Hand-over after the visit to a coastal transfer operator.

They move one person at a time between ships lying off a port, by boat, and lose days to swell. They want a pilotless one-seat electric multicopter that carries the passenger across by itself. We would build 12 a year.

**Flight**
- Payload 130 kg, passenger and gear; sitting height up to 950 mm. The passenger has nothing to steer.
- 25 minutes in the air with that payload, landing with a fifth of the charge left.
- Their recharging plan assumes a mean draw of 62 kW in flight. The ships' chargers suit 89 V nominal lithium batteries, 100 V full.
- Ready to fly without payload: 250 kg.

**Ship**
- It lands inside a 7 m circle and stows under a 1.9 m deckhead.
- It must come apart without cutting or breaking glued joints, and every piece must pass a hatch of 2.5 by 1.8 m.
- Touchdown on a level deck at up to 1.2 m/s, with lift still carrying the weight, must leave no lasting damage.
- Salt spray, rain and sun all year.

**Safety**
- Losing any one motor, controller or battery must still allow a controlled landing.
- If it can no longer fly at all, there must be a last way down for the passenger.
- Deck crew start and stop it from outside the rotors' reach.

**Money and upkeep**
- Selling price below €200,000, with no more than €15,000 of one-off tooling.
- Their yard has a saw, lathe, mill, sheet-metal bench and TIG set, and nothing for laminating. They want to repair the structure there and exchange what they cannot repair.

**Design reasoning**

**What the craft must lift and survive**

1. I budget 435 kg in the air: 130 kg of payload and 305 kg of wired craft, already over the mass aim. Weight is 435 × 9.81 = 4,270 N. The cases that size it are full thrust on one arm, a lost battery, and a 4 g touchdown.

**Filling a 7 m circle with rotors**

2. Sixteen 1,040 mm propellers sit on eight arms, one above each arm at 1,540 mm radius and one below it at 2,590 mm. Their discs total 13.6 m², so ideal hover power is 4,270^1.5 / √(2 × 1.225 × 13.6) = 48 kW.
   - Coaxial pairs of the same propellers halve the area and need 68 kW ideal, above the 62 kW plan before any losses.
   - Eight 1.94 m rotors, single or paired, would fill the circle and hover on less power. But the craft steers by changing rotor speed, and a scaled blade has (0.97/0.52)^5 = 23 times the inertia. Over a gusty deck I prefer quick rotors.

3. Each rotor lifts 267 N in hover, at an estimated 2,800 rpm and 13.5 N m. Full thrust is estimated at 510 N, 3,800 rpm and 26 N m. A bought outrunner kit gives 16 N m rated and 30 N m peak, so the propeller is driven directly. At 55 rpm/V, the back-EMF at 3,800 rpm is 69 V; packs down to their reserve should still give 78 V under that load.

4. Two 6003 bearings carry each shaft and locate it both ways, because upper rotors pull and lower ones push. With twice the hover thrust as equivalent load, (6,000/534)³ = 1,400 million turns, about 8,400 h.

**Losing a battery without falling**

5. Four packs feed four separate buses. Each bus drives two opposite inner rotors and the two outer ones square to them, which turn the other way, so losing it leaves lift and yaw balanced. Twelve rotors then carry 356 N each. That takes about 18 N m, above the motors' 16 N m rating, so the flight must end at the nearest deck. That they last until then isn't shown.

6. The packs hold 4 × 89 V × 74 Ah = 26.3 kWh and weigh 120 kg. They stand behind the seat in a box of stainless sheet, because aluminium melts in a cell fire. The seat's back passes 8 mm from the box's front edge, so front and lid carry 6 mm mats of ceramic fibre. The box is not yet tight: its floor has a 330 × 90 mm slot under each pack, and the packs' aluminium pins pass its front through eight holes and can melt out of them. Flames could then reach the seat's back from below and behind. The floor must be closed with steel, for 0.7 kg, and the pins must be of steel. How long box and mats then shield the passenger must be shown by burning a pack in the box. Steel walls and mats weigh 2 kg more than aluminium walls and bring the craft to 307 kg; the sums here keep to 435 kg in the air, 0.5% less. Under the seat, the packs' 280 mm height would lift the passenger.

7. A 450 kg ballistic parachute in the hub box is the last way down. Its bridle is anchored at four arm roots.

**Arms that come off, on a hub that stays stiff**

8. An arm is a 60 × 2.5 mm bought carbon tube carrying a 50 × 1.5 mm one. Full thrust puts 510 × (0.965 + 2.015) = 1,520 N m into its root. Folding hinges would have to carry that moment through play, and bonded arms would not pass the hatch. So each arm slides into a root of two milled halves.
   - The seats lie 87 mm apart and take 1,520/0.087 = 17.5 kN each, before clamping.
   - Two jaws, each on two M5 screws, hold the arm against the seats. A pin sets only depth and roll.

9. The roots are bolted and bonded between a 2 mm floor and a 3 mm ring, 80 mm apart, with box girders between them. Two girders share an arm's moment, each with 1,520 / (2 × sin 22.5°) = 1,986 N m. Over 82.5 mm that puts 24 kN into the ring, or 134 MPa on its 60 × 3 mm section.

10. Four inner and four outer braces tie neighbouring arms. Their half collars are held by band clamps, so the arms need no holes there and the braces come off.

**A reclined passenger under a low hub**

11. The seat hangs between the frame rails with its back 44° above horizontal. The hip joint then lies 705 mm under the hub. Upright, a 950 mm sitter needs about 910 mm there, which would raise hub and antennas by 0.2 m, to 1.91 m.

12. The pod is a welded frame of 6061 tube, aged after welding. A moulded carbon shell could be lighter, but needs moulds outside the tooling aim and cannot be repaired in the yard.

**Legs as springs**

13. Two bent 42CrMo4 tubes, 48 mm in diameter, form the landing arches. Standing on the rear one alone, each side carries 2,135 N at 519 mm from the fork: 1,107 N m, or 286 MPa with its 2.5 mm wall. The same section in 6061 would yield while parked. Hardened steel yields at 1,200 MPa and sees 1,146 MPa at 4 g. Dampers would add mass and seals in salt.

**Making twelve a year**

- Hub plates, hub box, avionics tray, formers and seat: laser-cut aluminium; battery box: laser-cut stainless steel. Both are folded where the shape needs it, with no dies of their own.
- Carriers, roots, motor bases and bells: milled or turned 6061. Even 192 bells a year do not justify a casting mould.
- Nose and lockers: vacuum-formed ABS, which needs draft and rounded corners.
- Fairings, trims and bus covers: printed, with flat or open sides on the bed.
- Bought: carbon tubes, propellers, motor kits, controllers, packs, contactors, autopilots, parachute, harness and fasteners.

**Cables and stopping**

- Motor leads run inside the arms and plug in at both ends. Battery feeders climb the side stays.
- Four fans pass 0.2 m³/s through the hub box; an estimated 2.1 kW of loss warms that air by about 9 K.
- Two 12 V lanes run up separate rear pillars. Crew turn a key at the tail, walk clear, then arm by radio. Either radio stops both lanes.

**Assembly and service**

1. Weld, age and paint the frame; weld, harden and paint the arches; bolt them together.
2. Slide in the battery box, bed it in sealant on the painted frame and screw it down; fit footrest, seat and harness.
3. Build the hub on the bench and lay it on the pillars.
4. Slide in the bonded arms, pin them, tighten the root bolts, then the jaws.
5. Clamp on the braces; draw the motor leads through and fit the drives.
6. Fit parachute, hub box, packs and shells. Propellers go on last.

To change an arm, lift off the hub box, release its braces, unplug the leads, slacken the jaws, pull the pin and draw the arm out.

**Check against the brief**

The model that follows still lacks the changes named in 6 and below; the legs, the way down and the battery box with its burn test hold up its release.

- Payload 130 kg: to be tested; estimated peak thrust is 16 × 510 / 4,270 = 1.9 times the weight.
- 25 minutes with a fifth left: missed. 0.8 × 26.3 / 77 = 0.27 h, 16 minutes. Bigger packs would worsen the mass. Without added mass, 25 minutes allow 0.8 × 26.3 / 0.417 = 50.5 kW. That takes (77/50.5)² = 2.3 times the disc area and, all scaled up, a circle of 6.2 × √2.3 + 0.8, about 10 m.
- 62 kW mean: missed on the estimate. Hover alone takes 16 × 13.5 N m × 293 rad/s = 63 kW at the shafts, and about 77 kW from the packs; to be tested.
- 89 V nominal, 100 V full: met by 24 cells in series, 24 × 3.7 = 89 V; at 100 V each holds 4.17 V.
- 250 kg: missed, at 307 kg. The metal hub and frame are the price of going without moulds and laminating. Can the operator accept 307 kg, plus what the changes named here add, and either 16 minutes and 77 kW at best or a circle of about 10 m for larger, thriftier rotors, which must first prove quick enough over a gusty deck?
- 7 m circle: met for size, 6.2 m over the blades. Plain satellite fixes can err by more than the 0.4 m left all round, and the deck moves. Each ship needs a landing beacon or reference receiver, and the craft the means to use it; neither is in the model yet. Whether it then lands within the 0.4 m is to be tested.
- 1.9 m deckhead: met, 1.71 m over the antennas.
- Taking apart and hatch: met; no glued joint has to part. The pod is 2.24 × 1.51 m and an arm 2.14 m long.
- Sitting height: to be tested with a sitter; about 60 mm is expected overhead.
- Touchdown at 1.2 m/s: missed for landing on one skid first, which the legs are not sized for; on both skids at once, to be tested. Arches and track must be sized for one skid first and for the added mass, against yielding and tipping; at 4 g the rear arch has under 5% in hand.
- One failure: to be tested on a tether, once the motors' heating at 18 N m and the charge of three packs have been worked out for the longest way to a deck. If the motors overheat, they must be larger.
- Last way down: missed as drawn. The parachute's 450 kg covers 437 kg, but the legs do not absorb a landing under it, and it does not fire by itself below 30 m. The seat has no room to sink, so air bags must open under the pod in any fall, and floats set well apart must keep it upright in the sea. A faster-opening parachute, rated with its anchors for the mass that bags, floats and the other changes add, must work lower down; drop tests must show that it and the bags leave no deadly gap between them.
- Crew control from outside the rotors: prepared by radio arming and stopping, from beyond the blades' 3.1 m reach, but met only with the handsets and barriers below, which are still to be drawn. Each craft comes with two handsets, one for each ship. Each handset is paired with both the craft's radios and has a covered arming button and a latching stop. The lowest blade tips pass only 1.07 m above deck, so the circle must be kept clear: two rope barriers on stanchions, one for each ship, come with the craft. They are lashed down outside the 7 m circle and hold people back until the rotors stand still.
- Salt, rain and sun: to be tested. The fans draw salt air over the interlock boards, which must be coated; the bare ABS of arm and skid plugs, fan guards and vent grilles must be painted against the sun.
- Yard repair: met for pieces that are screwed on; missed for the welded frame, which can be mended there but must then be aged in a furnace that the yard lacks. The frame's joints must be worked out to hold unaged; until then it is exchanged whole. The bonded hub, the hardened arches and the carbon arms and braces are exchanged whole.
- Price and tooling: not costed; both must be added up from quotes. Folded sheet, bought tube, sixteen equal drives and few forming moulds serve them.

design.py (build123d, millimetres) builds the pieces and their assembly, and ends with product, the parts list, where each made piece names the folder of its shop programs. Its other words: bodies: what moves as one, the first standing still; joins: how the copies of a body hold; joints: a tree, each at 0 in the pose drawn; cables: drawn only; order: each copy with the way it comes from, and how far; show: about six seconds of the product at work; carries: the load of its use; yearly: how many are made in a year; spec: the ratings, loads, sizes and flows of such a product; drives: what moves each axis; tools: tool points with their payload; balances: it walks, flies, swims or balances. Part 1 of 5:

FILE: design.py
"""A pilotless one-seat multicopter with sixteen rotors on eight arms. The nose points to -y."""

import math
from functools import cache

from build123d import *


# Arms and braces, of carbon tube. The arms fall a little toward their tips; each has one rotor above and one below.
# For transport or repair the braces and the root jaws are unclamped, and each arm is unpinned and drawn out of its root with its drives on
ARMS, FIRST_ARM, DROOP = 8, 22.5, 2.5
INNER_R, OUTER_R = 1540, 2590
RED_D, RED_WALL, RED_FROM = 60, 2.5, 525
BLACK_D, BLACK_WALL, BLACK_FROM = 50, 1.5, 1380
RED_BRACE_R, RED_BRACE_D, RED_COLLAR_L, RED_COLLAR_R = 1050, 60, 108, 1037
BLACK_BRACE_R, BLACK_BRACE_D, BLACK_COLLAR_L, BLACK_COLLAR_R = 2150, 45, 92, 2139
BRACE_WALL, BOND, TUBE_BOND = 1.3, 0.1, 0.15
COLLAR_WALL, COLLAR_WRAP = 3, 170
BAND_W, BAND_T, BAND_EDGE, BAND_SCREW_D, BAND_SCREW_L = 12, 0.7, 2, 7, 20  # two band clamps draw each half collar onto its arm
RED_STUB_D, BLACK_STUB_D, STUB_WALL, STUB_L, BRACE_GAP = 2.25 * IN, 42, 1.5, 75, 1  # braces are bonded onto welded stubs
SLEEVE_L = 40  # two bonded sleeves join the tubes, and the inner motor's lead bush keys them
ROOT_SLEEVE_L, ROOT_SLEEVE_BORE, ROOT_SLEEVE_HOLE, ROOT_LIP_D, ROOT_LIP_T = 120, 51, 12, 58, 2  # it bears the root's grip
TIP_SLEEVE_L, TIP_SLEEVE_BORE, TIP_SLEEVE_HOLE = 130, 44, 22  # it backs the tube under the outer carrier and round the lead's hole
PIN_D, PIN_L, PIN_HEAD_D, PIN_HEAD_T, PIN_HOLE = 6, 92, 10, 2, 6.2  # it sets the arm's depth and roll
PIN_SPARE = 0.8  # its groove lies so far beyond the bare stack: paint and bond lines take 0.3, the sheets' tolerance up to 0.4
SHIM_D, SHIM_T = 12, 0.5  # DIN 988; it is picked from 0.1 to 1 thick, to leave the pin 0.1 to 0.2 of end float
CLIP_BORE, CLIP_D, CLIP_T, CLIP_MOUTH, CLIP_PLAY = 5, 11, 0.7, 4.1, 0.1  # DIN 6799, size 5
PLUG_L, PLUG_CAP, PLUG_ROUND, PLUG_PLAY, PLUG_BORE = 24, 8, 6, 0.4, 40

# Motor carriers: two equal halves, bonded round the tube. They meet face to face, so the motor's four screws, at 9 N m, clamp only metal
CARRIER_L, CARRIER_W, CARRIER_H, CARRIER_CORNER, CARRIER_FLOOR, CARRIER_EDGE = 124, 92, 36, 30, 2, 2
CARRIER_POCKETS, POCKET_CORNER = ((104, 61), (44, 86)), 7
MOTOR_HOLES = [(x, y) for x in (-30, 30) for y in (-38, 38)]
MOTOR_SCREW_L, MOTOR_SCREW_SINK, COUNTERBORE_D = 55, 26, 11
LEAD_X, LEAD_HOLE, SOCKET_D = -41, 20, 17  # the motor's three bullet plugs pass the bush
BUSH_BORE, BUSH_L, BUSH_FLANGE_D, BUSH_FLANGE_T = 17.5, 15, 22, 2  # it guards the lead and keys the carrier to its tube

# Drive: heights count from its mounting face
BASE_D, BASE_T, PILOT_D, PILOT_H = 112, 9, 42, 2
SLOT_R, SLOT_W, SLOT_SPANS = 41, 23, (52, 26, 52, 26)
SHOULDER_D, TOWER_D, TOWER_TOP, TOWER_BORE = 58, 52, 44, 31
BEARING_BORE, BEARING_D, BEARING_W, BEARING_RACE, BEARING_SEAL = 17, 35, 10, 22.8, 23.2  # 6003-2RS, clearance C3
BEARING_SEAT = BEARING_D - 0.02  # N7; retaining compound holds the ring when the tower is hot
BEARING_Z = (3, TOWER_TOP - BEARING_W)
END_PLAY = 0.05  # the shaft nut draws each inner ring so far in, against the spacer: the pair runs back to back without play
RACE_Z = (BEARING_Z[0] + END_PLAY, BEARING_Z[1] - END_PLAY)
SPACER_BORE, SPACER_D, SPACER_L = 17.1, 21, RACE_Z[1] - RACE_Z[0] - BEARING_W
STATOR_D, STATOR_Z, STACK, END_TURN, TEETH = 125, 15, 25, 4, 18
MOTOR_D, CAN_BORE, CAN_Z, AIR_GAP = 140, 134, 7, 0.75
BELL_Z, BELL_RIM, BELL_LIP, BELL_WEB, HUB_D, PROP_Z = 48, 3, 3, 55, 54, 58
BELL_FOOT, BELL_BORE = RACE_Z[1] + BEARING_W, 18
VENTS, VENT_D, VENT_R = 6, 24, 47
SHAFT_D, SHAFT_TIGHT, SHAFT_END = BEARING_BORE - 0.01, 0.03, -4.5  # g6: it slides through both bearings, and is tight only in the bell
SHAFT_HEAD_D, SHAFT_HEAD_T, SPIGOT_D, SPIGOT_L = 22, 3, 10, 12
SHAFT_BORE, SHAFT_BORE_Z = 10, 42
NUT_D, NUT_H, NUT_PITCH, NUT_SLOT, THREAD_TOP = 28, 5, 1, (4, 2), 4  # KM3, M17 x 1
LOCK_T, LOCK_D, LOCK_DISH, LOCK_TABS, LOCK_TAB_W, LOCK_KEY_W, LOCK_KEY_R = 1, 32, 25, 11, 3.8, 4, 7  # MB3, DIN 5406
KEYWAY_W, KEYWAY_R = 4.2, 6.8
PROP_D, PROP_HUB_H, PROP_PLATE_T, PROP_SCREW_R, PROP_SCREW_L = 1040, 20, 4, 19, 35
FOIL = ((0.4, 0, 0), (0.34, 0.3, 0.3), (0.1, 0.95, 0.5), (-0.25, 0.9, 0.35), (-0.6, 0, 0.05))  # along the chord, share of the camber, of the thickness
CAMBER = 0.045  # the section lifts from -4.7 degrees
BLADE = ((22, 30, 0, 0.5, 0), (60, 44, 14, 0.32, CAMBER / 2), (120, 82, 24, 0.16, CAMBER), (190, 98, 18, 0.12, CAMBER), (300, 90, 11.5, 0.11, CAMBER),
         (420, 68, 8.5, 0.11, CAMBER), (495, 46, 7, 0.11, CAMBER), (PROP_D / 2, 18, 7, 0.14, CAMBER))  # radius, chord, pitch angle, thickness, camber
PARKED = (20, 70, 20, 20, 35, 10, 20, 10, 20, 20, 20, 70, 60, 45, 85, 100)  # compass of each blade, inner rotors first

# Hub: a ring girder carries the arms' moments, 1520 N m each at full thrust. The floor is its lower flange, the hub ring its upper one
FLOOR_Z, FLOOR_T, HUB_GAP = 1245, 2, 80
GIRDER_FLAT, GIRDER_W, GIRDER_WALL, GIRDER_GAP = 545, 40, 1.5, 1
FLANGE_W, FLANGE_T, FLANGE_CORNER = 60, 3, 4
ROOT_L, ROOT_BOLT, ROOT_BOLT_L, WASHER_T = 100, 40, 100, 1.6
ROOT_BOSS_H, ROOT_LEAD_IN = 10, 1  # the bosses bear the jaw's screws
ROOT_POCKETS = ((-37, 46, 62, 0), (-30, 30, 94, ROOT_BOSS_H), (-16, 30, 94, 0))  # from, to, width and the floor that is left
SEAT_BORE, GUIDE_BORE = RED_D + 0.3, RED_D + 1.3  # the arm lies on the bottom of a half's seat, and clear of its guide
JAW_W, JAW_H, JAW_T, JAW_LEG, JAW_EDGE = 81, 66, 12, 29, 0.5  # two jaws clamp each arm in its root
JAW_SCREW_X, JAW_SCREW_Y, JAW_SCREW_L, JAW_THREAD, JAW_DRILL = 22.5, 35.5, 25, 14, (4.2, 17)  # M5, at 6 N m
DOWEL_D, DOWEL_BORE, DOWEL_L = 12, 10, 20  # ISO 13337; two pass the 18 kN of shear between a root's halves
ANCHOR_T, ANCHOR_FOOT, ANCHOR_W, ANCHOR_EYE, ANCHOR_EYE_Z = 15, 10, 56, 14, 20  # each takes 5.4 kN when the parachute opens at 5 g
TIE_W, TIE_T, TIE_FOOT, TIE_HEAD, TIE_RUN = 30, 2, 13, 42, 345  # four stays hang the parachute and the floor's middle from the arm roots
LOUVRE_R, LOUVRE_L, LOUVRE_W, LOUVRE_PITCH = 445, 110, 10, 18
FOOT_T, FOOT_R, FOOT_FROM, FOOT_TO, FOOT_TIP = 12, 650, 600, 690, 64

# Box
BOX_FLAT, TOP_Z, WALL_T, LID_T, SKIRT, LID_PLAY = 610, 1500, 1, 0.8, 12, 0.5
WALL_FOOT, WALL_FOOT_L, WALL_RIM, WALL_SCREW_X, ARM_PLAY = 20, 350, 14, 130, 3
LATCH_X, LATCH_L, LATCH_W, LATCH_DROPS = 150, 115, 22, (30, 106)
GRILLE_X, GRILLE_Z, GRILLE_HOLE, GRILLE_CORNER = 120, 1320, (104, 38), 8  # two vents lie low in each wall but the fans'
GRILLE_LIP, GRILLE_T, GRILLE_PLAY, GRILLE_SLOT, GRILLE_PITCH = 6, 3, 0.2, (94, 5), 8
SEAL_W, SEAL_T, SEAL_GAP = 10, 3, 2.2
HATCH_D, HATCH_LAP, HATCH_T = 380, 15, 1  # the parachute's way out
CHANNEL_W, CHANNEL_R = 50, 570  # the lid is open from the hatch to beyond each anchor, so the bridle rises clear of it
MASTS, MAST_H, MAST_D, PUCK_D = ((0, -480), (0, 310)), 210, 12, 80
DOMES, DOME_D, DOME_H = ((495, -310), (510, 295)), 66, 60  # and as many on the other side: each radio has two
STUD_D, STUD_L = 10, 12

# Electrics in the box
ESC_R, ESC_Y, ESC_SIZE, ESC_SCREW_X = 300, 49, (130, 62, 22), 50
ESC_FAN_X, ESC_FAN, ESC_FINS, ESC_DC_X, ESC_CAN_X, ESC_CAN_Y, ESC_PHASE, SOCKET_H = -4, 60, 12, -50, (38, 54), 18, 12, 8
FAN_W, FAN_T, FAN_HOLE, FAN_PITCH, FAN_SPACING, FAN_Z, GUARD_T = 92, 38, 88, 82.5, 110, 1410, 3  # 92 mm frame
BUS_X, BUS_Y, BUS_PITCH, BUS_BAR, LUG_Y = 445, -45, 30, (20, 56, 3), 17
INSULATOR_D, INSULATOR_H, INSULATOR_THREAD = 24, 30, 11
BRANCH_LUG, FEED_LUG = (15, 1.5, 7, 26), (22, 4, 14, 32)  # width and thickness of the palm, the barrel, its reach from the screw
LUG_NECK, LUG_FAN, BRANCH_X = 14, 16, 9  # four lugs lie fanned in two pairs, the lower pair with their barrels down
SPRING_D, SPRING_T, LUG_SCREW_L = 18, 2, 20  # DIN 6796, drawn flat; at 15 N m, 9 of thread hold under four lugs, 9.4 under a feeder's
COVER_SIZE, COVER_WALL, FEED_NOTCH, BRANCH_NOTCH, COVER_BOSS = (124, 104, 52), 1.5, 14, 8, 10
CHUTE_D, CHUTE_H, CHUTE_RIM, CHUTE_SCREW_R, CHUTE_SCREW_L, POST_H = 376, 180, 404, 160, 90, 70
TRAY_Y, TRAY_SIZE, TRAY_T = 455, (244, 110), 2
DAMPER_H, DAMPER_BAR, DAMPER_ROPE = 24, (18, 8, 5.5), 1.2  # the 0.5 kg tray rides at 16 Hz: it gets 17 % of the unbalance (47 Hz), 6 % of the blades' beat
PILOT_SIZE, PILOT_PITCH, PILOT_PLUG_Y, PILOT_CAN = (45, 95, 30), 54, 36, 12
BOARD_R, BOARD_SIZE, BOARD_T, BOARD_HOLE_X, BOARD_HOLE_Y, STANDOFF_H = 450, (180, 120), 1.6, (36, 84), 37, 10
STANDOFF_HOLE = 4.2  # clinch standoffs M3
PLUG_PITCH, PLUG_ROW = 24, 49
BOARD_ROWS = (("stop", "parachute", "radio", "pack 1", "pack 2", "pack 3", "pack 4"),
              ("converter", "fan 1", "fan 2", "lamp 1", "lamp 2", "autopilot 1", "autopilot 2"))
TRIGGER_PLUG = (80, 20)  # it stands apart, and carries no 12 V
UNIT_X, UNIT_Y, UNIT_SIZE, UNIT_SCREW_X, UNIT_PLUG_X = 445, 36, (110, 64, 28), 42, 30
SOCKET = (12, 12, 4)
HANDLE, BUTTON_HOLE = (420, -260), 22.5  # the passenger's only control is the parachute's guarded handle
BUTTON_X, BUTTON_Z = 45, 830  # stop button and key are on the tail, out of the passenger's reach
RISER, NOSE_RISER, GROMMET_HOLE = (480, 105), (125, -485), 44
LANE_RISER = (262, 431)  # each lane's leads have a way of their own

# Pod frame, welded and aged
RAIL, FRAME_WALL, RAIL_X, FRAME_TOP, RAIL_REAR = 40, 2, 270, 490, 556
CROSS_Y, CROSS_BOLT_X, CROSS_WALL, GEAR_BEARER_WALL = (-1085, -810, -125, 84, RAIL_REAR - RAIL / 2), 150, 1.5, 4
HOOP_W, HOOP_DEEP, HOOP_TOP, HOOP_WALL = 30, 40, 610, 1.5
PILLAR_W, PILLAR_T, PILLAR_WALL, STAY_Y, REAR_Y = 50, 40, 1.5, -90, 480
FRONT_PILLAR_D, REAR_PILLAR_D, REAR_PILLAR_WALL, BACK_BAR = 34, 34, 2, 30
HARNESS_WALL, HARNESS_SHORT = 3, 11  # the harness bar takes 4.6 kN at 9 g with 150 MPa
SILL = ((-1030, 430), (-325, 522))
VENT_HOLE, VENT_X = 4, 80
LINER_D, LINER_WALL = 14, 2.5  # welded in where a bolt would crush the tube, and dressed flush
RUNNER_W, RUNNER_H, RUNNER_WALL, RUNNER_Y = 40, 15, 1.5, (-1190, -790)  # three of them carry the footrest and the seat's lip
HANGER_T, HANGER_DROP, HANGER_TOP, HANGER_FOOT, HANGER_SLOT = 3, 68, (-575, -235), (-540, -272), (130, 32)  # two hang the seat's bearers under the rails

# Landing gear: two bent arches on two skids, which draw together toward the nose. Both are springs of hardened steel, which yields at 1200 MPa.
LEG_D, LEG_WALLS, LEG_BEND, SKID_WALL = 48, (1.2, 2.5), 150, 2
SADDLE_L, SADDLE_WRAP, SADDLE_WALLS, SADDLE_AFT, SKID_BOLT_X, SKID_BOLT_L = 110, 250, (1.5, 2), (16, 0), 43, 65
FORK_X, FORK_T, FORK_W, FORK_DROP, FORK_EAR, FORK_CHEEK, FORK_PLAY = 160, 20, 60, 38, 14, 25, 0.3
SKID_ENDS = ((592, -1600), (730, 505))
FRONT_HIP_X, FRONT_FOOT_Y = 300, -1400
REAR_HIP_X, REAR_KNEE = 315, (500, -130)
GEAR_BOLT_L = 70
GUSSET, GUSSET_T, GUSSET_TIP = ((175, -12), (175, -56), (356, -172), (386, -154), (296, -26)), 24, 369
PRINT_WALL, PRINT_EDGE = 2.2, 1.5
FAIRING = ((190, -6, 0, 34, 30), (278, -26, 12, 53, 38), (376, -66, 28, 57, 38), (464, -116, 42, 45, 35),
           (544, -191, 54, 28, 28))  # x, drop, tilt, half depth, half width
FAIRING_GAP = 9  # under the frame; the arch rises there by 6 at 1.35 m/s and by 8.5 at 2 m/s

SHELL_T, NOSE_ROUND, FORMER_T, TAB_W, TAB_H = 2, 18, 1.2, 36, 26
BROW, KEEL = (296, -950, 972), (168, -1151, 373)
SHOULDER, SNOUT, CHIN, JOWL = (308, -1035, 928), (102, -1530, 675), (102, -1556, 545), (296, -1140, 402)
FORMER_W = 46
LAMP_L, LAMP_W, LAMP_H, CHEVRON_L, CHEVRON_W, LAMP_HOLE = 185, 30, 9, 122, 20, 6
FRONT_TRIM = ((0, 8, 4), (30, 26, 16), (120, 36, 25), (300, 38, 28), (410, 34, 26), (455, 20, 14))  # along, half width, height
REAR_TRIM = ((0, 8, 4), (30, 24, 14), (130, 48, 24), (230, 42, 24), (320, 26, 18), (362, 8, 4))

# Side lockers, their corners for the +x side
LOCKER_ROUND, LOCKER_FRONT, LOCKER_REAR, LOCKER_LOW, LOCKER_TOP, LOCKER_GAP = 24, -292, 520, 500, 972, 0.5
CHEEK, FLANK, STERN, TAIL = (510, -274), (606, 60), (510, 300), (275, 600)
LOCKER_SOLE, LOCKER_RISE, LOCKER_EAVE = 425, ((552, -125, 438), (606, 60, 545)), 905
LEDGE = ((410, -292, 738), (510, -274, 696), (580, -30, 745))
SCOOP = ((422, -292, 738), (580, -30, 745), (540, -20, 930))
CREST = ((440, -292, 850), (505, 40, 972), (595, 30, 905))
TAIL_Z, TAIL_T, TAIL_LAP, TAIL_WING_Z = (440, LOCKER_TOP), 0.8, 45, 900
TAIL_SLOT, TAIL_SLOT_X, TAIL_SLOT_Z, CHARGE_HOLE, BURST_HOLE = (170, 8), 110, (510, 528, 636, 654, 672), 60, 64
BELLY_Z, BELLY_HALF, BELLY_T, BELLY_Y, REAR_BELLY_Y = 374, 257, 0.8, (-1040, -170), (-80, 420)
BELLY_TONGUE, BELLY_FLANGE = 166, 26

# Seat: a bucket that hangs between the rails. The hip joint lies at y = -410, z = 540, and a man of 970 sitting height keeps 50 under the hub.
# The cut edges of shell and footrest are dressed round
SEAT_T, SEAT_HALF, SEAT_FRONT = 2, 225, -835
SEAT_REAR, SEAT_LOW, PAN_ANGLE = -352, 390, 15  # the pan is a ramp that the passenger cannot slide over
BACK_ANGLE, BACK_L, BACK_GAP, BACK_CHAMFER = 44, 735, 270, (46, 105)
LUMBAR, LUMBAR_HALF = (12, 90, 120, 210), 160  # from the fold: its foot, which is narrow between the belt's anchors, its shoulder and its top
BOLSTER, BOLSTER_ANGLE, BOLSTER_FROM = 60, 50, 215
SEAT_HOLE, SEAT_HOLE_PITCH = 80, 125
NECK_ANGLE, HEAD_HALF, HEAD_L, WING_ANGLE = 12, 120, 250, 22
WING = ((20, 0), (245, 0), (215, 85), (130, 165), (20, 215))
PLEAT_HUB, PLEAT_FROM, PLEAT_D, PLEAT_DEEP = (10, 60), 45, 12, 3
PLEATS = ((4, 190), (21, 155), (38, 138), (55, 138))  # angle and reach of the seams that fan out over each wing
SQUAB_T, PAD_T, PAD_ROUND, PAD_CORNER, CLOTH = 50, 40, 12, 24, 1
SQUAB_GAP, SQUAB_NOTCH, SQUAB_NOTCH_W = 38, 135, 70  # the crotch strap rises through the notch
BELT_W, BELT_T, BELT_PLATE, STRAP_X, STRAP_SLOT_Y = 48, 1.5, 14, 70, 713
BELT_X, BELT_Y, CROTCH_Y = 205, 55, -160  # anchors of a five-point harness, from the fold; the lap belt rises at 45 to 54 degrees
STRAP_SLOT, GUIDE_WALL, GUIDE_LIP = (64, 14), 2, 3
FOOTREST_HALF, FOOTREST_KNEE, FOOTREST_L, FOOTREST_ANGLE = 205, -1200, 170, 32
TREAD_SLOT, TREAD_PITCH, TREAD_ROWS = (90, 22), 42, (8, 3)  # grip and drainage, in the floor and in the toe board

# Batteries in a box behind the seat, whose slotted floor is still to be closed; fuses and contactors in the lockers
PACK_SIZE, PACK_PITCH, PACK_FRONT, PACK_PIN_D, PACK_PIN_Z = (115, 440, 280), 118, 90, 12, (22, 258)
PACK_LUG, PACK_SCREW_X, PACK_NUT_D, PACK_NUT_L = (100, 28, 6), 40, 7, 12
PACK_PORT_Y, PACK_PLUS_Y, PACK_MINUS_Y, PACK_AUX_Y = 110, 170, 230, 290
OUTLET_D, OUTLET_H, OUTLET_Z = 22, 24, 13  # right-angle plugs, which swivel
CHARGE_D, CHARGE_L, CHARGE_Z = 40, 55, 230  # each pack is charged in place, through the tail
BURST_D, BURST_WALL, BURST_L, BURST_Z = 60, 1, 86, 90  # a steel pipe leads the gas from its burst disc to 15 outside the tail
PACK_TRAY_T, PACK_TRAY_LAND, PACK_TRAY_FRONT, PACK_TRAY_SLOT, PACK_PLAY = 0.8, 6, 22, (330, 90), 3
PACK_BOX_H, PACK_LIP, PACK_CHEEK_T, PACK_RIM, PACK_GAP = 313, 20, 0.6, 16, 2
FIRE_T, FIRE_PLAY, FIRE_SCREW_Y, FIRE_SCREW_IN = 0.4, 0.3, (255, 400), 10  # the lid, like the whole box, is of stainless steel
MAT_T = 6  # ceramic fibre on the box's front and lid, toward the passenger
GLANDS, GLAND_Y = ((110, 18), (50, 14)), 187  # in each cheek a slot for the feeders, and one for the lane's supply
FUSE_SIZE, FUSES = (120, 44, 50), ((235, 715), (175, 735))
CONTACTOR_SIZE, CONTACTORS = (90, 60, 64), ((40, 555), (75, 632))
SWITCH_SCREW_X, TERMINAL_H, TERMINAL_L, COIL_SOCKETS = 30, 30, 8, ((0, 0), (-20, 0), (20, 0))
INLET, OUTLET = (190, 862), (-110, 735)

FINDER_SIZE, FINDER_SCREW_X = (62, 40, 30), 24  # it looks down through the belly

CLEAR = {3: 3.4, 4: 4.5, 5: 5.5, 6: 6.6, 8: 9}
TAPPING_D, TAPPING_L, TAPPING_PILOT = 4.2, 13, 3.2
CLINCH_HOLE, CLINCH_D = 5.4, 7.9  # clinch nuts M4
RIVET_NUT_D, RIVET_NUT_L = 6, 10  # M4, flush


def sin(degrees):
    return math.sin(math.radians(degrees))


def cos(degrees):
    return math.cos(math.radians(degrees))


def tan(degrees):
    return math.tan(math.radians(degrees))


X, Y, Z = Vector(1, 0, 0), Vector(0, 1, 0), Vector(0, 0, 1)
SIDES = (1, -1)
FLIP = Rot(180, 0, 0)
BOTTOM, TOP = (Align.CENTER, Align.CENTER, Align.MIN), (Align.CENTER, Align.CENTER, Align.MAX)


def at(place, *point):
    """A point of a placed piece."""
    return (place * Pos(*point)).position


def way(place, direction=Z):
    """A direction of a placed piece."""
    return at(place, *direction) - place.position


def frame(origin, x_dir, z_dir):
    z_dir = Vector(z_dir).normalized()
    return Plane(origin, Vector(x_dir) - z_dir * z_dir.dot(Vector(x_dir)), z_dir).location


def sided(side, point):
    """A point or direction of the +x side, on either side."""
    x, y, z = point
    return Vector(side * x, y, z)


def across(side, place):
    """The place of a piece of the +x side, or of its twin, which is mirrored in the piece's own YZ plane."""
    return frame(sided(side, place.position), sided(side, way(place, X)) * side, sided(side, way(place)))


def mirrored(*corners):
    """An outline, from the corners of its +x side."""
    return (*corners, *((-x, y) for x, y in corners[::-1]))


def facet(a, b, c, inside):
    """The plane through three corners, facing away from a point inside."""
    a, normal = Vector(a), (Vector(b) - Vector(a)).cross(Vector(c) - Vector(a))
    return Plane(a, Vector(b) - a, normal if normal.dot(a - Vector(inside)) > 0 else -normal)


def onto(plane, point):
    return Vector(point) - plane.z_dir * plane.z_dir.dot(Vector(point) - plane.origin)


def local(place, plane):
    return Plane(place.inverse() * plane.location)


def edge_of(sheet, a, b):
    """The edge from a to b of a sheet: x along it, y away from the metal."""
    return sheet * Pos(*a) * Rot(0, 0, math.degrees(math.atan2(b[1] - a[1], b[0] - a[0])))


def flap(edge, angle, t):
    """Where the flap begins that is bent up from an edge (down, if the angle is negative); the inner radius is one thickness."""
    axis = 2 * t if angle > 0 else -t
    return edge * Pos(0, 0, axis) * Rot(angle, 0, 0) * Pos(0, 0, -axis)


def setback(angle, t):
    """From the start of a bend to the corner of its outer faces."""
    return 2 * t * tan(abs(angle) / 2)


def tab_edge(plane, near):
    """In a former's own coordinates: the edge and angle of a tab that lies against the inside of a shell's facet."""
    angle = 90 + math.degrees(math.asin(plane.z_dir.Z))
    out = Vector(plane.z_dir.X, plane.z_dir.Y).normalized()
    reach = (plane.z_dir.dot(plane.origin) - SHELL_T) / sin(angle) - setback(angle, FORMER_T)
    spot = Vector(near.X, near.Y)
    return frame(spot + out * (reach - out.dot(spot)), out.cross(Z), Z) * Pos(-TAB_W / 2, 0, 0), angle


def behind(seats, grip):
    """The places of the nuts of screws that pass through so much."""
    return [seat * Pos(0, 0, -grip) * FLIP for seat in seats]


def tab_seat(edge, angle):
    return flap(edge, angle, FORMER_T) * Pos(TAB_W / 2, TAB_H - 12, -SHELL_T) * FLIP


# Where the arms, drives and rotors lie
SECTOR = 360 / ARMS
FLOOR_TOP = FLOOR_Z + FLOOR_T
FLANGE_Z = FLOOR_TOP + HUB_GAP
ROOT_R, ROOT_Z = RED_FROM + ROOT_L / 2, FLOOR_TOP + HUB_GAP / 2
APEX_Z = ROOT_Z + ROOT_R * tan(DROOP)
SPOKES = [Rot(0, 0, FIRST_ARM + SECTOR * k) for k in range(ARMS)]
SECTORS = [Rot(0, 0, SECTOR * k) for k in range(ARMS)]
ARM_AT = [Pos(0, 0, APEX_Z) * spoke * Rot(0, DROOP, 0) for spoke in SPOKES]
RED_TO, BLACK_TO = INNER_R + CARRIER_L / 2, OUTER_R + CARRIER_L / 2
SLEEVE_X = (BLACK_FROM, RED_TO - SLEEVE_L)
TIP_SLEEVES = [arm * Pos(BLACK_TO, 0, 0) * Rot(0, -90, 0) for arm in ARM_AT]
TIP_SLEEVE_LEAD = Pos(-BLACK_D / 2, 0, CARRIER_L / 2 - LEAD_X) * Rot(0, -90, 0)
HEADS = [arm * Pos(INNER_R, 0, 0) for arm in ARM_AT] + [arm * Pos(OUTER_R, 0, 0) * FLIP for arm in ARM_AT]
DRIVES = [head * Pos(0, 0, CARRIER_H) for head in HEADS]
ROTORS = [frame(drive.position, (cos(angle), sin(angle), 0), way(drive)) for drive, angle in zip(DRIVES, PARKED)]
HANDS = [1 if (n + n // ARMS) % 2 else -1 for n in range(2 * ARMS)]  # 1 turns anticlockwise, seen from above
PROPS = [rotor * Pos(0, 0, PROP_Z + PROP_HUB_H / 2) * Rot(180 * (n >= ARMS), 0, 0) for n, rotor in enumerate(ROTORS)]
PROP_HOLES = [(PROP_SCREW_R * cos(90 * k + 45), PROP_SCREW_R * sin(90 * k + 45)) for k in range(4)]
MOTOR_SCREWS = [head * FLIP * Pos(x, y, CARRIER_H - MOTOR_SCREW_SINK) for head in HEADS for x, y in MOTOR_HOLES]
PROP_SCREWS = [rotor * Pos(x, y, PROP_Z + PROP_HUB_H + PROP_PLATE_T) for rotor in ROTORS for x, y in PROP_HOLES]
BEARINGS, RACES = ([drive * Pos(0, 0, z) for drive in DRIVES for z in heights] for heights in (BEARING_Z, RACE_Z))
BRACE_ANGLE = math.degrees(math.asin(sin(SECTOR / 2) * cos(DROOP)))
RED_SPAN, BLACK_SPAN = (2 * radius * sin(BRACE_ANGLE) for radius in (RED_BRACE_R, BLACK_BRACE_R))
RED_BRACE_L, BLACK_BRACE_L = (span - 2 * (d / 2 + COLLAR_WALL + BRACE_GAP) / cos(BRACE_ANGLE) for span, d in ((RED_SPAN, RED_D), (BLACK_SPAN, BLACK_D)))
BRACE_ENDS = [Vector(s * cos(BRACE_ANGLE), 0, -sin(BRACE_ANGLE)) for s in (-1, 1)]
RED_COLLARS, BLACK_COLLARS = ([arm * Pos(radius, 0, 0) * Rot(90 * s * SIDES[k % 2], 0, 0) for k, arm in enumerate(ARM_AT)]
                              for radius, s in ((RED_COLLAR_R, 1), (BLACK_COLLAR_R, -1)))
RED_BANDS, BLACK_BANDS = ([collar * Pos(s * ((length - BAND_W) / 2 - BAND_EDGE), 0, 0) for collar in collars for s in SIDES]
                          for collars, length in ((RED_COLLARS, RED_COLLAR_L), (BLACK_COLLARS, BLACK_COLLAR_L)))


def brace_at(k, radius):
    a, b = at(ARM_AT[k - 1], radius, 0, 0), at(ARM_AT[k], radius, 0, 0)
    return frame((a + b) / 2, b - a, (a + b) / 2 - Z * APEX_Z)


# The hub and the box
ROOTS = [spoke * Pos(ROOT_R, 0, ROOT_Z) for spoke in SPOKES]
HEAD_WASHERS = [root * Pos(ROOT_BOLT, s * ROOT_BOLT, HUB_GAP / 2 + FLANGE_T) for root in ROOTS for s in SIDES]
HEAD_BOLTS = [washer * Pos(0, 0, WASHER_T) for washer in HEAD_WASHERS]
ROOT_SEATS = [washer * Pos(-2 * ROOT_BOLT, 0, 0) for washer in HEAD_WASHERS]
ROOT_NUTS = [seat * Pos(0, 0, (TIE_T, ANCHOR_FOOT)[k // 2 % 2]) for k, seat in enumerate(ROOT_SEATS)]
HUB_H = FLOOR_T + HUB_GAP + FLANGE_T
ROOT_BOLTS = behind(ROOT_SEATS, HUB_H)
DOWELS = [root * Pos(s * ROOT_BOLT, s * ROOT_BOLT, -DOWEL_L / 2) for root in ROOTS for s in SIDES]
ROOT_HALVES = [root * turn for turn in (Pos(), Rot(0, 180, 0)) for root in ROOTS]
SEAT_RISE = (SEAT_BORE - RED_D) / 2
JAW_FOOT = Pos(-JAW_SCREW_X, 0, JAW_SCREW_X * tan(DROOP) - (JAW_LEG + SEAT_RISE) / cos(DROOP))
JAW_AT = JAW_FOOT * Rot(0, DROOP, 0) * frame((-JAW_T / 2, 0, 0), Y, X)  # in its root half, square to the arm
JAW_HOLES = [JAW_FOOT * Pos(0, s * JAW_SCREW_Y, 0) * FLIP for s in SIDES]
JAW_SCREWS = [half * Pos(-JAW_SCREW_X, s * JAW_SCREW_Y, -HUB_GAP / 2 - (FLOOR_T, FLANGE_T)[k // ARMS]) * FLIP
              for k, half in enumerate(ROOT_HALVES) for s in SIDES]
PINS = [root * Pos(0, 0, HUB_GAP / 2 + FLANGE_T) for root in ROOTS]
PIN_GRIP = HUB_H + PIN_SPARE
SHIMS, CLIPS = behind(PINS, HUB_H), behind(PINS, PIN_GRIP + CLIP_PLAY)
TIE_SPOKES, ANCHOR_SPOKES = SPOKES[::2], SPOKES[1::2]
TIES = [spoke * Pos(CHUTE_SCREW_R, 0, FLOOR_TOP) * Rot(0, 0, -90) for spoke in TIE_SPOKES]
ANCHORS = [spoke * frame((ROOT_R - ROOT_BOLT - ANCHOR_T / 2, 0, FLANGE_Z + FLANGE_T), Y, X) for spoke in ANCHOR_SPOKES]
GIRDER_HALF = GIRDER_FLAT * tan(SECTOR / 2) - (ROOT_L / 2 + GIRDER_GAP) / cos(SECTOR / 2)
GIRDER_LINE = (*(Vector(GIRDER_FLAT, s * GIRDER_HALF, ROOT_Z) for s in (-1, 1)), X)
GIRDER_ENDS = [way(SPOKES[k], Y) for k in (-1, 0)]
FLOOR_AT, FLANGE_AT, LID_AT = Pos(0, 0, FLOOR_Z), Pos(0, 0, FLANGE_Z), Pos(0, 0, TOP_Z) * FLIP
WALL_H = TOP_Z - LID_T - SEAL_GAP - FLOOR_TOP
WALLS = [sector * frame((BOX_FLAT, 0, FLOOR_TOP), -Y, -X) for sector in SECTORS]
LATCHED = [k for k in range(ARMS) if k % 4 != 2]
LATCHES = [WALLS[k] * Pos(s * LATCH_X, TOP_Z - FLOOR_TOP, 0) * Rot(0, 180, 0) for k in LATCHED for s in SIDES]
LATCH_SCREWS = [latch * Pos(0, -drop, 2) for latch in LATCHES for drop in LATCH_DROPS]
VENTED = [k for k in range(ARMS) if k != 2]
GRILLES = [WALLS[k] * Pos(s * GRILLE_X, GRILLE_Z - FLOOR_TOP, 0) * FLIP for k in VENTED for s in SIDES]
WALL_SCREWS = [sector * Pos(BOX_FLAT - WALL_FOOT / 2 - 1, s * WALL_SCREW_X, FLOOR_Z) * FLIP for sector in SECTORS for s in SIDES]
ESCS = [spoke * Pos(ESC_R, s * ESC_Y, FLOOR_TOP) for s in SIDES for spoke in SPOKES]
ESC_SCREWS = [esc * Pos(s * ESC_SCREW_X, 0, -FLOOR_T) * FLIP for esc in ESCS for s in SIDES]
FANS = [WALLS[2] * Pos((k - 1.5) * FAN_SPACING, FAN_Z - FLOOR_TOP, WALL_T) for k in range(4)]
FAN_HOLES = [(s * FAN_PITCH / 2, t * FAN_PITCH / 2) for s in SIDES for t in SIDES]
GUARDS = behind(FANS, WALL_T)
FAN_SCREWS = [guard * Pos(x, y, GUARD_T) for guard in GUARDS for x, y in FAN_HOLES]
COVERS = [Pos(s * BUS_X, BUS_Y, FLOOR_TOP) for s in SIDES]
COVER_HOLES = [(s * (COVER_SIZE[0] + COVER_BOSS - 2 * COVER_WALL) / 2, 0) for s in SIDES]
COVER_SCREWS = [cover * Pos(x, y, -FLOOR_T) * FLIP for cover in COVERS for x, y in COVER_HOLES]
BARS = [cover * Pos(s * (1.5 - k) * BUS_PITCH, 0, INSULATOR_H) for cover, s in zip(COVERS, SIDES) for k in range(4)]  # plus and minus of each pack
INSULATORS = [bar * Pos(0, s * LUG_Y, -INSULATOR_H) for bar in BARS for s in SIDES]
FEED_LUGS = [bar * Pos(0, LUG_Y, BUS_BAR[2]) for bar in BARS]
BRANCH_LUGS = [bar * Pos(0, -LUG_Y, BUS_BAR[2] + (k + (k < 2)) * BRANCH_LUG[1]) * Rot(0, 0, 180 + SIDES[k % 2] * LUG_FAN) * Rot(0, 180 * (k < 2), 0)
               for k in range(4) for bar in BARS]
LUG_WASHERS = [lug * Pos(0, 0, FEED_LUG[1]) for lug in FEED_LUGS]
LUG_SPRINGS = [washer * Pos(0, 0, WASHER_T) for washer in LUG_WASHERS] + [bar * Pos(0, -LUG_Y, BUS_BAR[2] + 4 * BRANCH_LUG[1]) for bar in BARS]
LUG_SCREWS = [spring * Pos(0, 0, SPRING_T) for spring in LUG_SPRINGS]
INSULATOR_SCREWS = behind(INSULATORS, FLOOR_T)
CHUTE_HOLES = [at(spoke, CHUTE_SCREW_R, 0, 0) for spoke in TIE_SPOKES]
CHUTE_AT = Pos(0, 0, FLOOR_TOP + TIE_T + POST_H)
CHUTE_SCREWS = [FLOOR_AT * Pos(spot) * FLIP for spot in CHUTE_HOLES]
DAMPER_HOLES = [(s * (TRAY_SIZE[0] / 2 - 12), t * (TRAY_SIZE[1] / 2 - 12)) for s in SIDES for t in SIDES]
TRAY_AT = Pos(0, TRAY_Y, FLOOR_TOP + DAMPER_H)
DAMPERS = [TRAY_AT * Pos(x, y, -DAMPER_H) for x, y in DAMPER_HOLES]
DAMPER_SCREWS = [d * Pos(0, 0, -FLOOR_T) * FLIP for d in DAMPERS] + [d * Pos(0, 0, DAMPER_H + TRAY_T) for d in DAMPERS]
PILOTS = [TRAY_AT * Pos((k - 1.5) * PILOT_PITCH, 0, TRAY_T) for k in range(4)]
PILOT_SOCKETS = ((0, -PILOT_PLUG_Y), (0, PILOT_PLUG_Y), *((s * PILOT_CAN, t * PILOT_CAN) for s in SIDES for t in SIDES))
BOARD_HOLES = [(s * x, t * BOARD_HOLE_Y) for x in BOARD_HOLE_X for s in SIDES for t in SIDES]
BOARDS = [sector * Pos(BOARD_R, 0, FLOOR_Z + STANDOFF_H) * Rot(0, 0, 90) for sector in (SECTORS[7], SECTORS[5])]
BOARD_PLUGS = {name: ((k - 3) * PLUG_PITCH, y) for y, row in zip((PLUG_ROW, -PLUG_ROW), BOARD_ROWS) for k, name in enumerate(row)}
STANDOFFS, BOARD_SCREWS = ([board * Pos(x, y, z) for board in BOARDS for x, y in BOARD_HOLES] for z in (-STANDOFF_H, BOARD_T))
RADIOS, CONVERTERS = ([sector * Pos(UNIT_X, s * t * UNIT_Y, FLOOR_TOP) for s, sector in zip(SIDES, (SECTORS[1], SECTORS[3]))] for t in (-1, 1))
UNIT_SCREWS = [unit * Pos(s * UNIT_SCREW_X, 0, -FLOOR_T) * FLIP for unit in RADIOS + CONVERTERS for s in SIDES]
UNIT_SOCKETS = ((-UNIT_PLUG_X, 0), (UNIT_PLUG_X, 0))
RADIO_SOCKETS = (UNIT_SOCKETS[0], *((UNIT_PLUG_X, s * UNIT_SIZE[1] / 4) for s in SIDES))
HANDLE_AT = frame((*HANDLE, FLOOR_Z), Y, -Z)
AERIALS = [Pos(x, y, TOP_Z) for x, y in MASTS] + [Pos(s * x, y, TOP_Z) for s in SIDES for x, y in DOMES]
FLOOR_GROMMETS = [Pos(x, y, FLOOR_Z + FLOOR_T / 2) for x, y in (*mirrored(RISER, LANE_RISER), NOSE_RISER)]

# The nose: z of its own frame stands square on its rim
RIM_UP = sided(0, Vector(BROW) - Vector(KEEL)).normalized()
NOSE_AT = frame(sided(0, KEEL), X, X.cross(RIM_UP))
IN_NOSE = (0, -1250, 650)
NOSE_FACETS = {
    "hood": facet(SNOUT, BROW, sided(-1, BROW), IN_NOSE),
    "front": facet(SNOUT, CHIN, sided(-1, CHIN), IN_NOSE),
    "chin": facet(CHIN, KEEL, sided(-1, KEEL), IN_NOSE),
    **{("side", s): facet(*(sided(s, p) for p in (SHOULDER, SNOUT, JOWL)), IN_NOSE) for s in SIDES},
    **{("chine", s): facet(*(sided(s, p) for p in (CHIN, JOWL, KEEL)), IN_NOSE) for s in SIDES},
    **{("temple", s): Plane(sided(s, SHOULDER), z_dir=sided(s, X + way(NOSE_AT) * tan(4))) for s in SIDES},
}
NOSE_RIM = [local(NOSE_AT, plane) for name, plane in NOSE_FACETS.items() if name != "front"]
NOSE_TABS = [tab_edge(local(NOSE_AT, NOSE_FACETS[name]), Vector(x, y)) for s in SIDES
             for name, x, y in (("hood", s * 170, 600), (("side", s), s * 300, 190), (("temple", s), s * 300, 540), ("chin", s * 90, 0))]
NOSE_SCREWS = [NOSE_AT * tab_seat(*tab) for tab in NOSE_TABS]
HOOP_X = RAIL_X + HOOP_W / 2
FORMER_SCREWS = [NOSE_AT * Pos(s * RAIL_X, y, FORMER_T) for s in SIDES for y in (260, 500)]
HOOD_EDGE = (Vector(SHOULDER) - Vector(SNOUT)).normalized()
LAMPS = [across(s, frame(onto(NOSE_FACETS["hood"], SNOUT), HOOD_EDGE, NOSE_FACETS["hood"].z_dir) * Pos(LAMP_L / 2 + 12, LAMP_W / 2 + 8, 0)) for s in SIDES]
CHEVRONS = [across(s, frame(sided(0, Vector(SNOUT) + Vector(CHIN)) / 2, X, NOSE_FACETS["front"].z_dir) * Pos(40, 0, 0) * Rot(0, 0, 56)) for s in SIDES]
FRONT_TRIM_SLANT = 40  # it lies corner to corner on the printer's bed
TRIM_FROM, TRIM_TO = (onto(NOSE_FACETS["side", 1], p) for p in ((118, -1505, 575), (310, -1100, 436)))
FRONT_TRIM_AT = frame(TRIM_FROM, TRIM_TO - TRIM_FROM, NOSE_FACETS["side", 1].z_dir) * Rot(0, 0, -FRONT_TRIM_SLANT)

# The pod frame
FOOT_Z = FLOOR_Z - FOOT_T
FRAME_MID, FRAME_UNDER = FRAME_TOP - RAIL / 2, FRAME_TOP - RAIL
RIM_PLANE = Plane(NOSE_AT)


def on_rim(x, z, depth):
    """The point at height z that lies so far behind the nose's rim."""
    start = at(NOSE_AT, x, 0, -depth)
    return start + RIM_UP * ((z - start.Z) / RIM_UP.Z)


def pillar_head(k):
    return at(SPOKES[k], FOOT_R, 0, FOOT_Z)


# Each member of the +x side: the two ends of its centre line, and the way its width lies
RAIL_LINE = (on_rim(RAIL_X, FRAME_MID, 0), Vector(RAIL_X, RAIL_REAR, FRAME_MID), X)
POST_LINE = (on_rim(RAIL_X, FRAME_TOP, HOOP_DEEP / 2), at(NOSE_AT, RAIL_X, HOOP_TOP - HOOP_W, -HOOP_DEEP / 2), X)
HOOP_LINE = (*(at(NOSE_AT, s * HOOP_X, HOOP_TOP - HOOP_W / 2, -HOOP_DEEP / 2) for s in (-1, 1)), RIM_UP)
FRONT_LINE = (at(NOSE_AT, pillar_head(6).X, HOOP_TOP, -HOOP_DEEP / 2), pillar_head(6), X)
MIDDLE_LINE = (Vector(RAIL_X, pillar_head(7).Y, FRAME_TOP), pillar_head(7), Y)
STAY_LINE = (Vector(RAIL_X, STAY_Y, FRAME_TOP), pillar_head(0), Y)
REAR_LINE = (Vector(RAIL_X, REAR_Y, FRAME_TOP), pillar_head(1), Z)
SILL_LINE = (*(Vector(RAIL_X + (RAIL + BLACK_D) / 2, y, z) for y, z in SILL), X)
SILL_L = (SILL_LINE[1] - SILL_LINE[0]).length
SIDE_UP = (MIDDLE_LINE[1] - MIDDLE_LINE[0]).normalized()
SIDE_OUT = Y.cross(SIDE_UP)


def line_at(line, side=1):
    """A member's place: x along it from its first end."""
    start, end, width = (sided(side, v) for v in line)
    return frame(start, end - start, (end - start).cross(width))


def on_side(y, z, out=0):
    """A point of the slanted plane that the side pillars' outer faces span, or so far outside it."""
    start = MIDDLE_LINE[0] + SIDE_OUT * (PILLAR_T / 2)
    return Vector(start.X, y, start.Z) + SIDE_UP * ((z - start.Z) / SIDE_UP.Z) + SIDE_OUT * out


def on_pillar(line, z):
    return line[0] + (line[1] - line[0]) * ((z - line[0].Z) / (line[1].Z - line[0].Z))


def side_at(y, z, out=0):
    return frame(on_side(y, z, out), Y, SIDE_OUT)


# The lockers
LOCKER_AT = side_at(0, LOCKER_LOW)
IN_LOCKER = (450, 0, 680)


def upright(a, b):
    return facet((*a, 0), (*b, 0), (*b, 100), IN_LOCKER)


LOCKER_FACETS = {
    "front": Plane(on_side(LOCKER_FRONT, LOCKER_LOW), z_dir=-Y + SIDE_OUT * tan(5)),
    "sole": facet(on_side(0, LOCKER_LOW), on_side(100, LOCKER_LOW), (*FLANK, LOCKER_SOLE), IN_LOCKER),
    "rise": facet(*LOCKER_RISE, on_side(LOCKER_REAR, LOCKER_LOW), IN_LOCKER),
    "stern": upright(STERN, TAIL),
    "flank": upright(FLANK, STERN),
    "cheek": upright(CHEEK, FLANK),
    "roof": facet(on_side(0, LOCKER_TOP), on_side(100, LOCKER_TOP), (*FLANK, LOCKER_EAVE), IN_LOCKER),
    "crest": facet(*CREST, IN_LOCKER),
}
SCOOP_FACETS = [facet(*corners, (400, 0, 600)) for corners in (LEDGE, SCOOP)]
LOCKER_RIM = [local(LOCKER_AT, plane) for name, plane in (*LOCKER_FACETS.items(), ("scoop", SCOOP_FACETS[1])) if name not in ("flank", "cheek")]
LOCKER_TABS = [tab_edge(local(LOCKER_AT, LOCKER_FACETS[name]), at(LOCKER_AT.inverse(), *on_side(y, z)))
               for name, y, z in (("stern", 480, 640), ("stern", 350, 870), ("front", -290, 620), ("sole", -210, 500), ("sole", 130, 500), ("roof", 140, 970))]
LOCKER_SEATS = [LOCKER_AT * tab_seat(*tab) for tab in LOCKER_TABS]
LOCKER_SCREWS = [across(s, seat * Pos(0, 0, TAIL_T * (k < 2))) for s in SIDES for k, seat in enumerate(LOCKER_SEATS)]
BULKHEAD_SEATS = [frame(on_pillar(line, z) + SIDE_OUT * (PILLAR_T / 2 + FORMER_T), Y, SIDE_OUT)
                  for line, heights in ((MIDDLE_LINE, (550, 720)), (STAY_LINE, (550, 900))) for z in heights]
FUSE_AT = [side_at(y, z, FORMER_T) * Rot(0, 0, 90) for y, z in FUSES]
CONTACTOR_AT = [side_at(y, z, FORMER_T) for y, z in CONTACTORS]
SWITCH_SEATS = [unit * Pos(s * SWITCH_SCREW_X, 0, -FORMER_T) * FLIP for unit in FUSE_AT + CONTACTOR_AT for s in SIDES]

SIDE_GROMMETS = [side_at(y, z, FORMER_T / 2) for y, z in (INLET, OUTLET)]
TRIM_FRONT, TRIM_REAR = (onto(LOCKER_FACETS["cheek"], p) for p in ((*CHEEK, 466), (*FLANK, 606)))
REAR_TRIM_AT = frame(TRIM_FRONT, TRIM_REAR - TRIM_FRONT, LOCKER_FACETS["cheek"].z_dir)
TAIL_AT = frame((0, TAIL[1] + TAIL_T, TAIL_Z[0]), X, -Y)
TAIL_ANGLE = math.degrees(math.atan2(TAIL[1] - STERN[1], STERN[0] - TAIL[0]))
BUTTONS = [TAIL_AT * Pos(s * BUTTON_X, BUTTON_Z - TAIL_Z[0], 0) * FLIP for s in SIDES]
BELLIES = [Pos(0, y, BELLY_Z) for y, _ in (BELLY_Y, REAR_BELLY_Y)]
BELLY_SEATS = [Pos(RAIL_X, y, FRAME_UNDER - BELLY_T) * FLIP
               for y in (BELLY_Y[0] + 40, sum(BELLY_Y) / 2, BELLY_Y[1] - 40, REAR_BELLY_Y[0] + 40, REAR_BELLY_Y[1] - 40)]
FINDER_AT = Pos(0, BELLY_Y[0] + 90, BELLY_Z + BELLY_T)
FINDER_SCREWS = [FINDER_AT * Pos(s * FINDER_SCREW_X, 0, -BELLY_T) * FLIP for s in SIDES]

# The landing gear
ARCH_Z = FRAME_UNDER - FORK_DROP
SKID_LINE = (*(Vector(x, y, BLACK_D / 2) for x, y in SKID_ENDS), X)
SKID_L = (SKID_LINE[1] - SKID_LINE[0]).length


def on_skid(y):
    return SKID_LINE[0] + (SKID_LINE[1] - SKID_LINE[0]) * ((y - SKID_LINE[0].Y) / (SKID_LINE[1].Y - SKID_LINE[0].Y))


ARCH_Y = (CROSS_Y[0], CROSS_Y[2])
FEET = (on_skid(FRONT_FOOT_Y), on_skid(ARCH_Y[1]))
ARCHES = [frame((0, y, ARCH_Z), X, X.cross(Vector(0, y, ARCH_Z) - foot)) for y, foot in zip(ARCH_Y, FEET)]
ARCH_CORNERS = [[*bends, tuple(at(arch.inverse(), *foot))[:2]] for arch, foot, bends in zip(ARCHES, FEET, ([(FRONT_HIP_X, 0)], [(REAR_HIP_X, 0), REAR_KNEE]))]
FORKS = [frame((s * FORK_X - FORK_T / 2, y, ARCH_Z), Y, X) for y in ARCH_Y for s in SIDES]
GEAR_BOLTS = [frame((s * FORK_X, y + FORK_W / 2, ARCH_Z), X, Y) for y in ARCH_Y for s in SIDES]
SADDLE_D = [BLACK_D + 2 * wall for wall in SADDLE_WALLS]
SADDLES = [frame(sided(s, foot), sided(s, SKID_LINE[1] - SKID_LINE[0]), Z) * Pos(aft, 0, 0) for foot, aft in zip(FEET, SADDLE_AFT) for s in SIDES]
SKID_BOLTS = [saddle * Rot(90 * SIDES[k % 2], 0, 0) * Pos(s * SKID_BOLT_X, 0, SADDLE_D[k // 2] / 2) for k, saddle in enumerate(SADDLES) for s in SIDES]
SKID_NUTS = behind(SKID_BOLTS[:4], SADDLE_D[0]) + behind(SKID_BOLTS[4:], SADDLE_D[1])

# The seat
FOLD, LIP_Z = PAN_ANGLE + BACK_ANGLE, FRAME_TOP + RUNNER_H
SEAT_AT = Pos(0, SEAT_REAR, SEAT_LOW) * Rot(-PAN_ANGLE, 0, 0) * Pos(0, -setback(FOLD, SEAT_T), 0)
PAN_L = (LIP_Z - SEAT_AT.position.Z - SEAT_T * (1 - cos(PAN_ANGLE))) / sin(PAN_ANGLE)
BACK = flap(Pos(-SEAT_HALF, 0, 0), FOLD, SEAT_T) * Pos(SEAT_HALF, 0, 0)
HEAD = flap(BACK * Pos(-HEAD_HALF, BACK_L, 0), NECK_ANGLE, SEAT_T) * Pos(HEAD_HALF, 0, 0)
WING_AT = flap(edge_of(HEAD, (-HEAD_HALF, 0), (-HEAD_HALF, HEAD_L)), WING_ANGLE, SEAT_T)
SEAT_BOLTS = [Pos(s * CROSS_BOLT_X, CROSS_Y[1], LIP_Z + SEAT_T) for s in SIDES]
BELT_BEARER_AT, CROTCH_BEARER_AT = SEAT_AT * BACK * Pos(0, BELT_Y, -RAIL / 2), SEAT_AT * Pos(0, CROTCH_Y, -RAIL / 2)
HANGERS = [frame((s * (RAIL_X - (RAIL - HANGER_T) / 2) - HANGER_T / 2, 0, FRAME_UNDER), Y, X) for s in SIDES]
BACK_PLANE = Plane(SEAT_AT * BACK).offset(-BACK_BAR / 2)
STAY_WAY = STAY_LINE[1] - STAY_LINE[0]
STAY_INSIDE = STAY_LINE[0] - SIDE_OUT * (PILLAR_T / 2)
BAR_END = STAY_INSIDE + STAY_WAY * (BACK_PLANE.z_dir.dot(BACK_PLANE.origin - STAY_INSIDE) / BACK_PLANE.z_dir.dot(STAY_WAY))
BAR_LINE = (sided(-1, BAR_END), BAR_END, BACK_PLANE.y_dir)
BACK_BOLTS = [frame(sided(0, BAR_END) + X * (s * STRAP_X) + BACK_PLANE.z_dir * (BACK_BAR / 2 + SEAT_T), X, BACK_PLANE.z_dir) for s in SIDES]
PAD_HALF = SEAT_HALF - 4
PAD_OUTLINES = {
    "Seat": mirrored((SQUAB_NOTCH_W / 2, -SQUAB_NOTCH), (SQUAB_NOTCH_W / 2, 2 - PAN_L), (PAD_HALF, 2 - PAN_L), (PAD_HALF, -SQUAB_GAP)),
    "Lumbar": mirrored(*zip((LUMBAR_HALF, LUMBAR_HALF, PAD_HALF, PAD_HALF), LUMBAR)),
    "Back": mirrored((PAD_HALF - BACK_CHAMFER[0], BACK_GAP), (PAD_HALF, BACK_GAP + BACK_CHAMFER[1]), (PAD_HALF, BACK_L - 36)),
    "Head": mirrored((HEAD_HALF - 10, 10), (HEAD_HALF - 10, HEAD_L - 2)),
    "Right wing": tuple((x, max(y, 10)) for x, y in WING),
    "Left wing": tuple((-x, max(y, 10)) for x, y in WING[::-1]),
}
PADS = {name: SEAT_AT * place * Pos(0, 0, SEAT_T) for name, place in zip(PAD_OUTLINES, (Pos(), BACK, BACK, HEAD, WING_AT, across(-1, WING_AT)))}
BELT_AT, CROTCH_AT = (bearer * Pos(0, 0, RAIL / 2 + SEAT_T) for bearer in (BELT_BEARER_AT, CROTCH_BEARER_AT))
BELT_BOLTS = [*(BELT_AT * Pos(s * BELT_X, 0, BELT_T) for s in SIDES), CROTCH_AT * Pos(0, 0, BELT_T)]
BELT_NUTS = behind(BELT_BOLTS, BELT_T + SEAT_T + RAIL)
GUIDES = [SEAT_AT * BACK * Pos(s * STRAP_X, STRAP_SLOT_Y, SEAT_T / 2) for s in SIDES]
HARNESS_END = on_pillar(REAR_LINE, GUIDES[0].position.Z - BELT_T / 2 - BACK_BAR / 2)  # the straps run level from their guides to this bar
HARNESS_AT = Pos(sided(0, HARNESS_END))
HARNESS_COPES = [HARNESS_AT.inverse() * frame(sided(s, HARNESS_END), X, sided(s, REAR_LINE[1] - REAR_LINE[0])) for s in SIDES]
STRAPS = [HARNESS_AT * Pos(s * STRAP_X, 0, BACK_BAR / 2) for s in SIDES]
STRAP_BOLTS = [strap * Pos(0, 0, BELT_T) for strap in STRAPS]
RUNNER_LINE = (*(Vector(0, y, FRAME_TOP + RUNNER_H / 2) for y in RUNNER_Y), X)
RUNNERS = [Pos(x, 0, 0) * line_at(RUNNER_LINE) for x in (CROSS_BOLT_X, -CROSS_BOLT_X, 0)]
SEAT_LINERS, BACK_LINERS, BELT_LINERS = ([seat * Pos(0, 0, -t) for seat in seats]
                                         for seats, t in ((SEAT_BOLTS, SEAT_T), (BACK_BOLTS, SEAT_T), (BELT_BOLTS, BELT_T + SEAT_T)))
FOOTREST_AT = Pos(0, FOOTREST_KNEE, LIP_Z)
FOOTREST_SEATS = [Pos(s * CROSS_BOLT_X, y, LIP_Z + SEAT_T) for s in SIDES for y in (FOOTREST_KNEE + 40, SEAT_FRONT - 40)]

# The batteries
PACK_TRAY_AT = Pos(0, PACK_FRONT, FRAME_TOP)
PACKS = [PACK_TRAY_AT * Pos((1.5 - k) * PACK_PITCH, 0, PACK_TRAY_T) for k in range(4)]
PACK_SCREWS = [pack * Pos(s * PACK_SCREW_X, PACK_SIZE[1] + PACK_LUG[1] / 2, PACK_LUG[2]) for pack in PACKS for s in SIDES]
PACK_NUTS = behind(PACK_SCREWS, PACK_LUG[2] + PACK_TRAY_T)
# The tray's front is screwed to a second pack bearer, which is turned round
TRAY_SCREWS = [Pos(screw.position.X, CROSS_Y[3] + CROSS_Y[4] - screw.position.Y, FRAME_TOP + PACK_TRAY_T) for screw in PACK_SCREWS]
TRAY_NUTS = behind(TRAY_SCREWS, PACK_TRAY_T)
PACK_PINS = [pack * Pos(0, 0, z) * Rot(90, 0, 0) for pack in PACKS for z in PACK_PIN_Z]
PACK_WALL_AT = PACK_TRAY_AT * frame((0, -PACK_TRAY_T, PACK_TRAY_T), -X, Y)
PACK_BOX_HALF, PACK_BOX_L = 1.5 * PACK_PITCH + PACK_SIZE[0] / 2 + PACK_PLAY + PACK_CHEEK_T, TAIL[1] - PACK_FRONT - PACK_GAP
PACK_CHEEK_AT = PACK_TRAY_AT * frame((PACK_BOX_HALF, 0, PACK_TRAY_T), -Y, -X)
GLANDS_AT = [PACK_CHEEK_AT * Pos(-y, PACK_SIZE[2] + OUTLET_Z, PACK_CHEEK_T / 2) for y in (GLAND_Y, PACK_AUX_Y)]
PACK_LID_AT = PACK_TRAY_AT * Pos(0, 0, PACK_TRAY_T + PACK_BOX_H)
PACK_LID_SCREWS = [PACK_LID_AT * Pos(s * (PACK_BOX_HALF - FIRE_SCREW_IN), y, FIRE_T) for s in SIDES for y in FIRE_SCREW_Y]
CHEEK_NUTS = behind(PACK_LID_SCREWS, FIRE_T)


# Features that many pieces share
def drill(seats, diameter, depth, place=Location()):
    """Holes under the given screw seats, in the piece that lies at place."""
    with Locations(*(place.inverse() * seat for seat in seats)):
        Hole(diameter / 2, depth)


def turned(*corners, angle=360):
    """Revolves a section, given as (diameter, z), about Z."""
    with BuildSketch(Plane.XZ) as section:
        Polygon(*((d / 2, z) for d, z in corners), align=None)
    revolve(section.sketch, Axis.Z, angle)


def panel(place, corners, t, rounded=(), radius=4):
    """One flat of a sheet; the corners with the given numbers are rounded."""
    with BuildSketch(Plane(place)) as outline:
        Polygon(*corners, align=None)
        if rounded:
            fillet([outline.vertices().sort_by_distance((*corners[k], 0))[0] for k in rounded], radius)
    extrude(outline.sketch, t, dir=way(place))
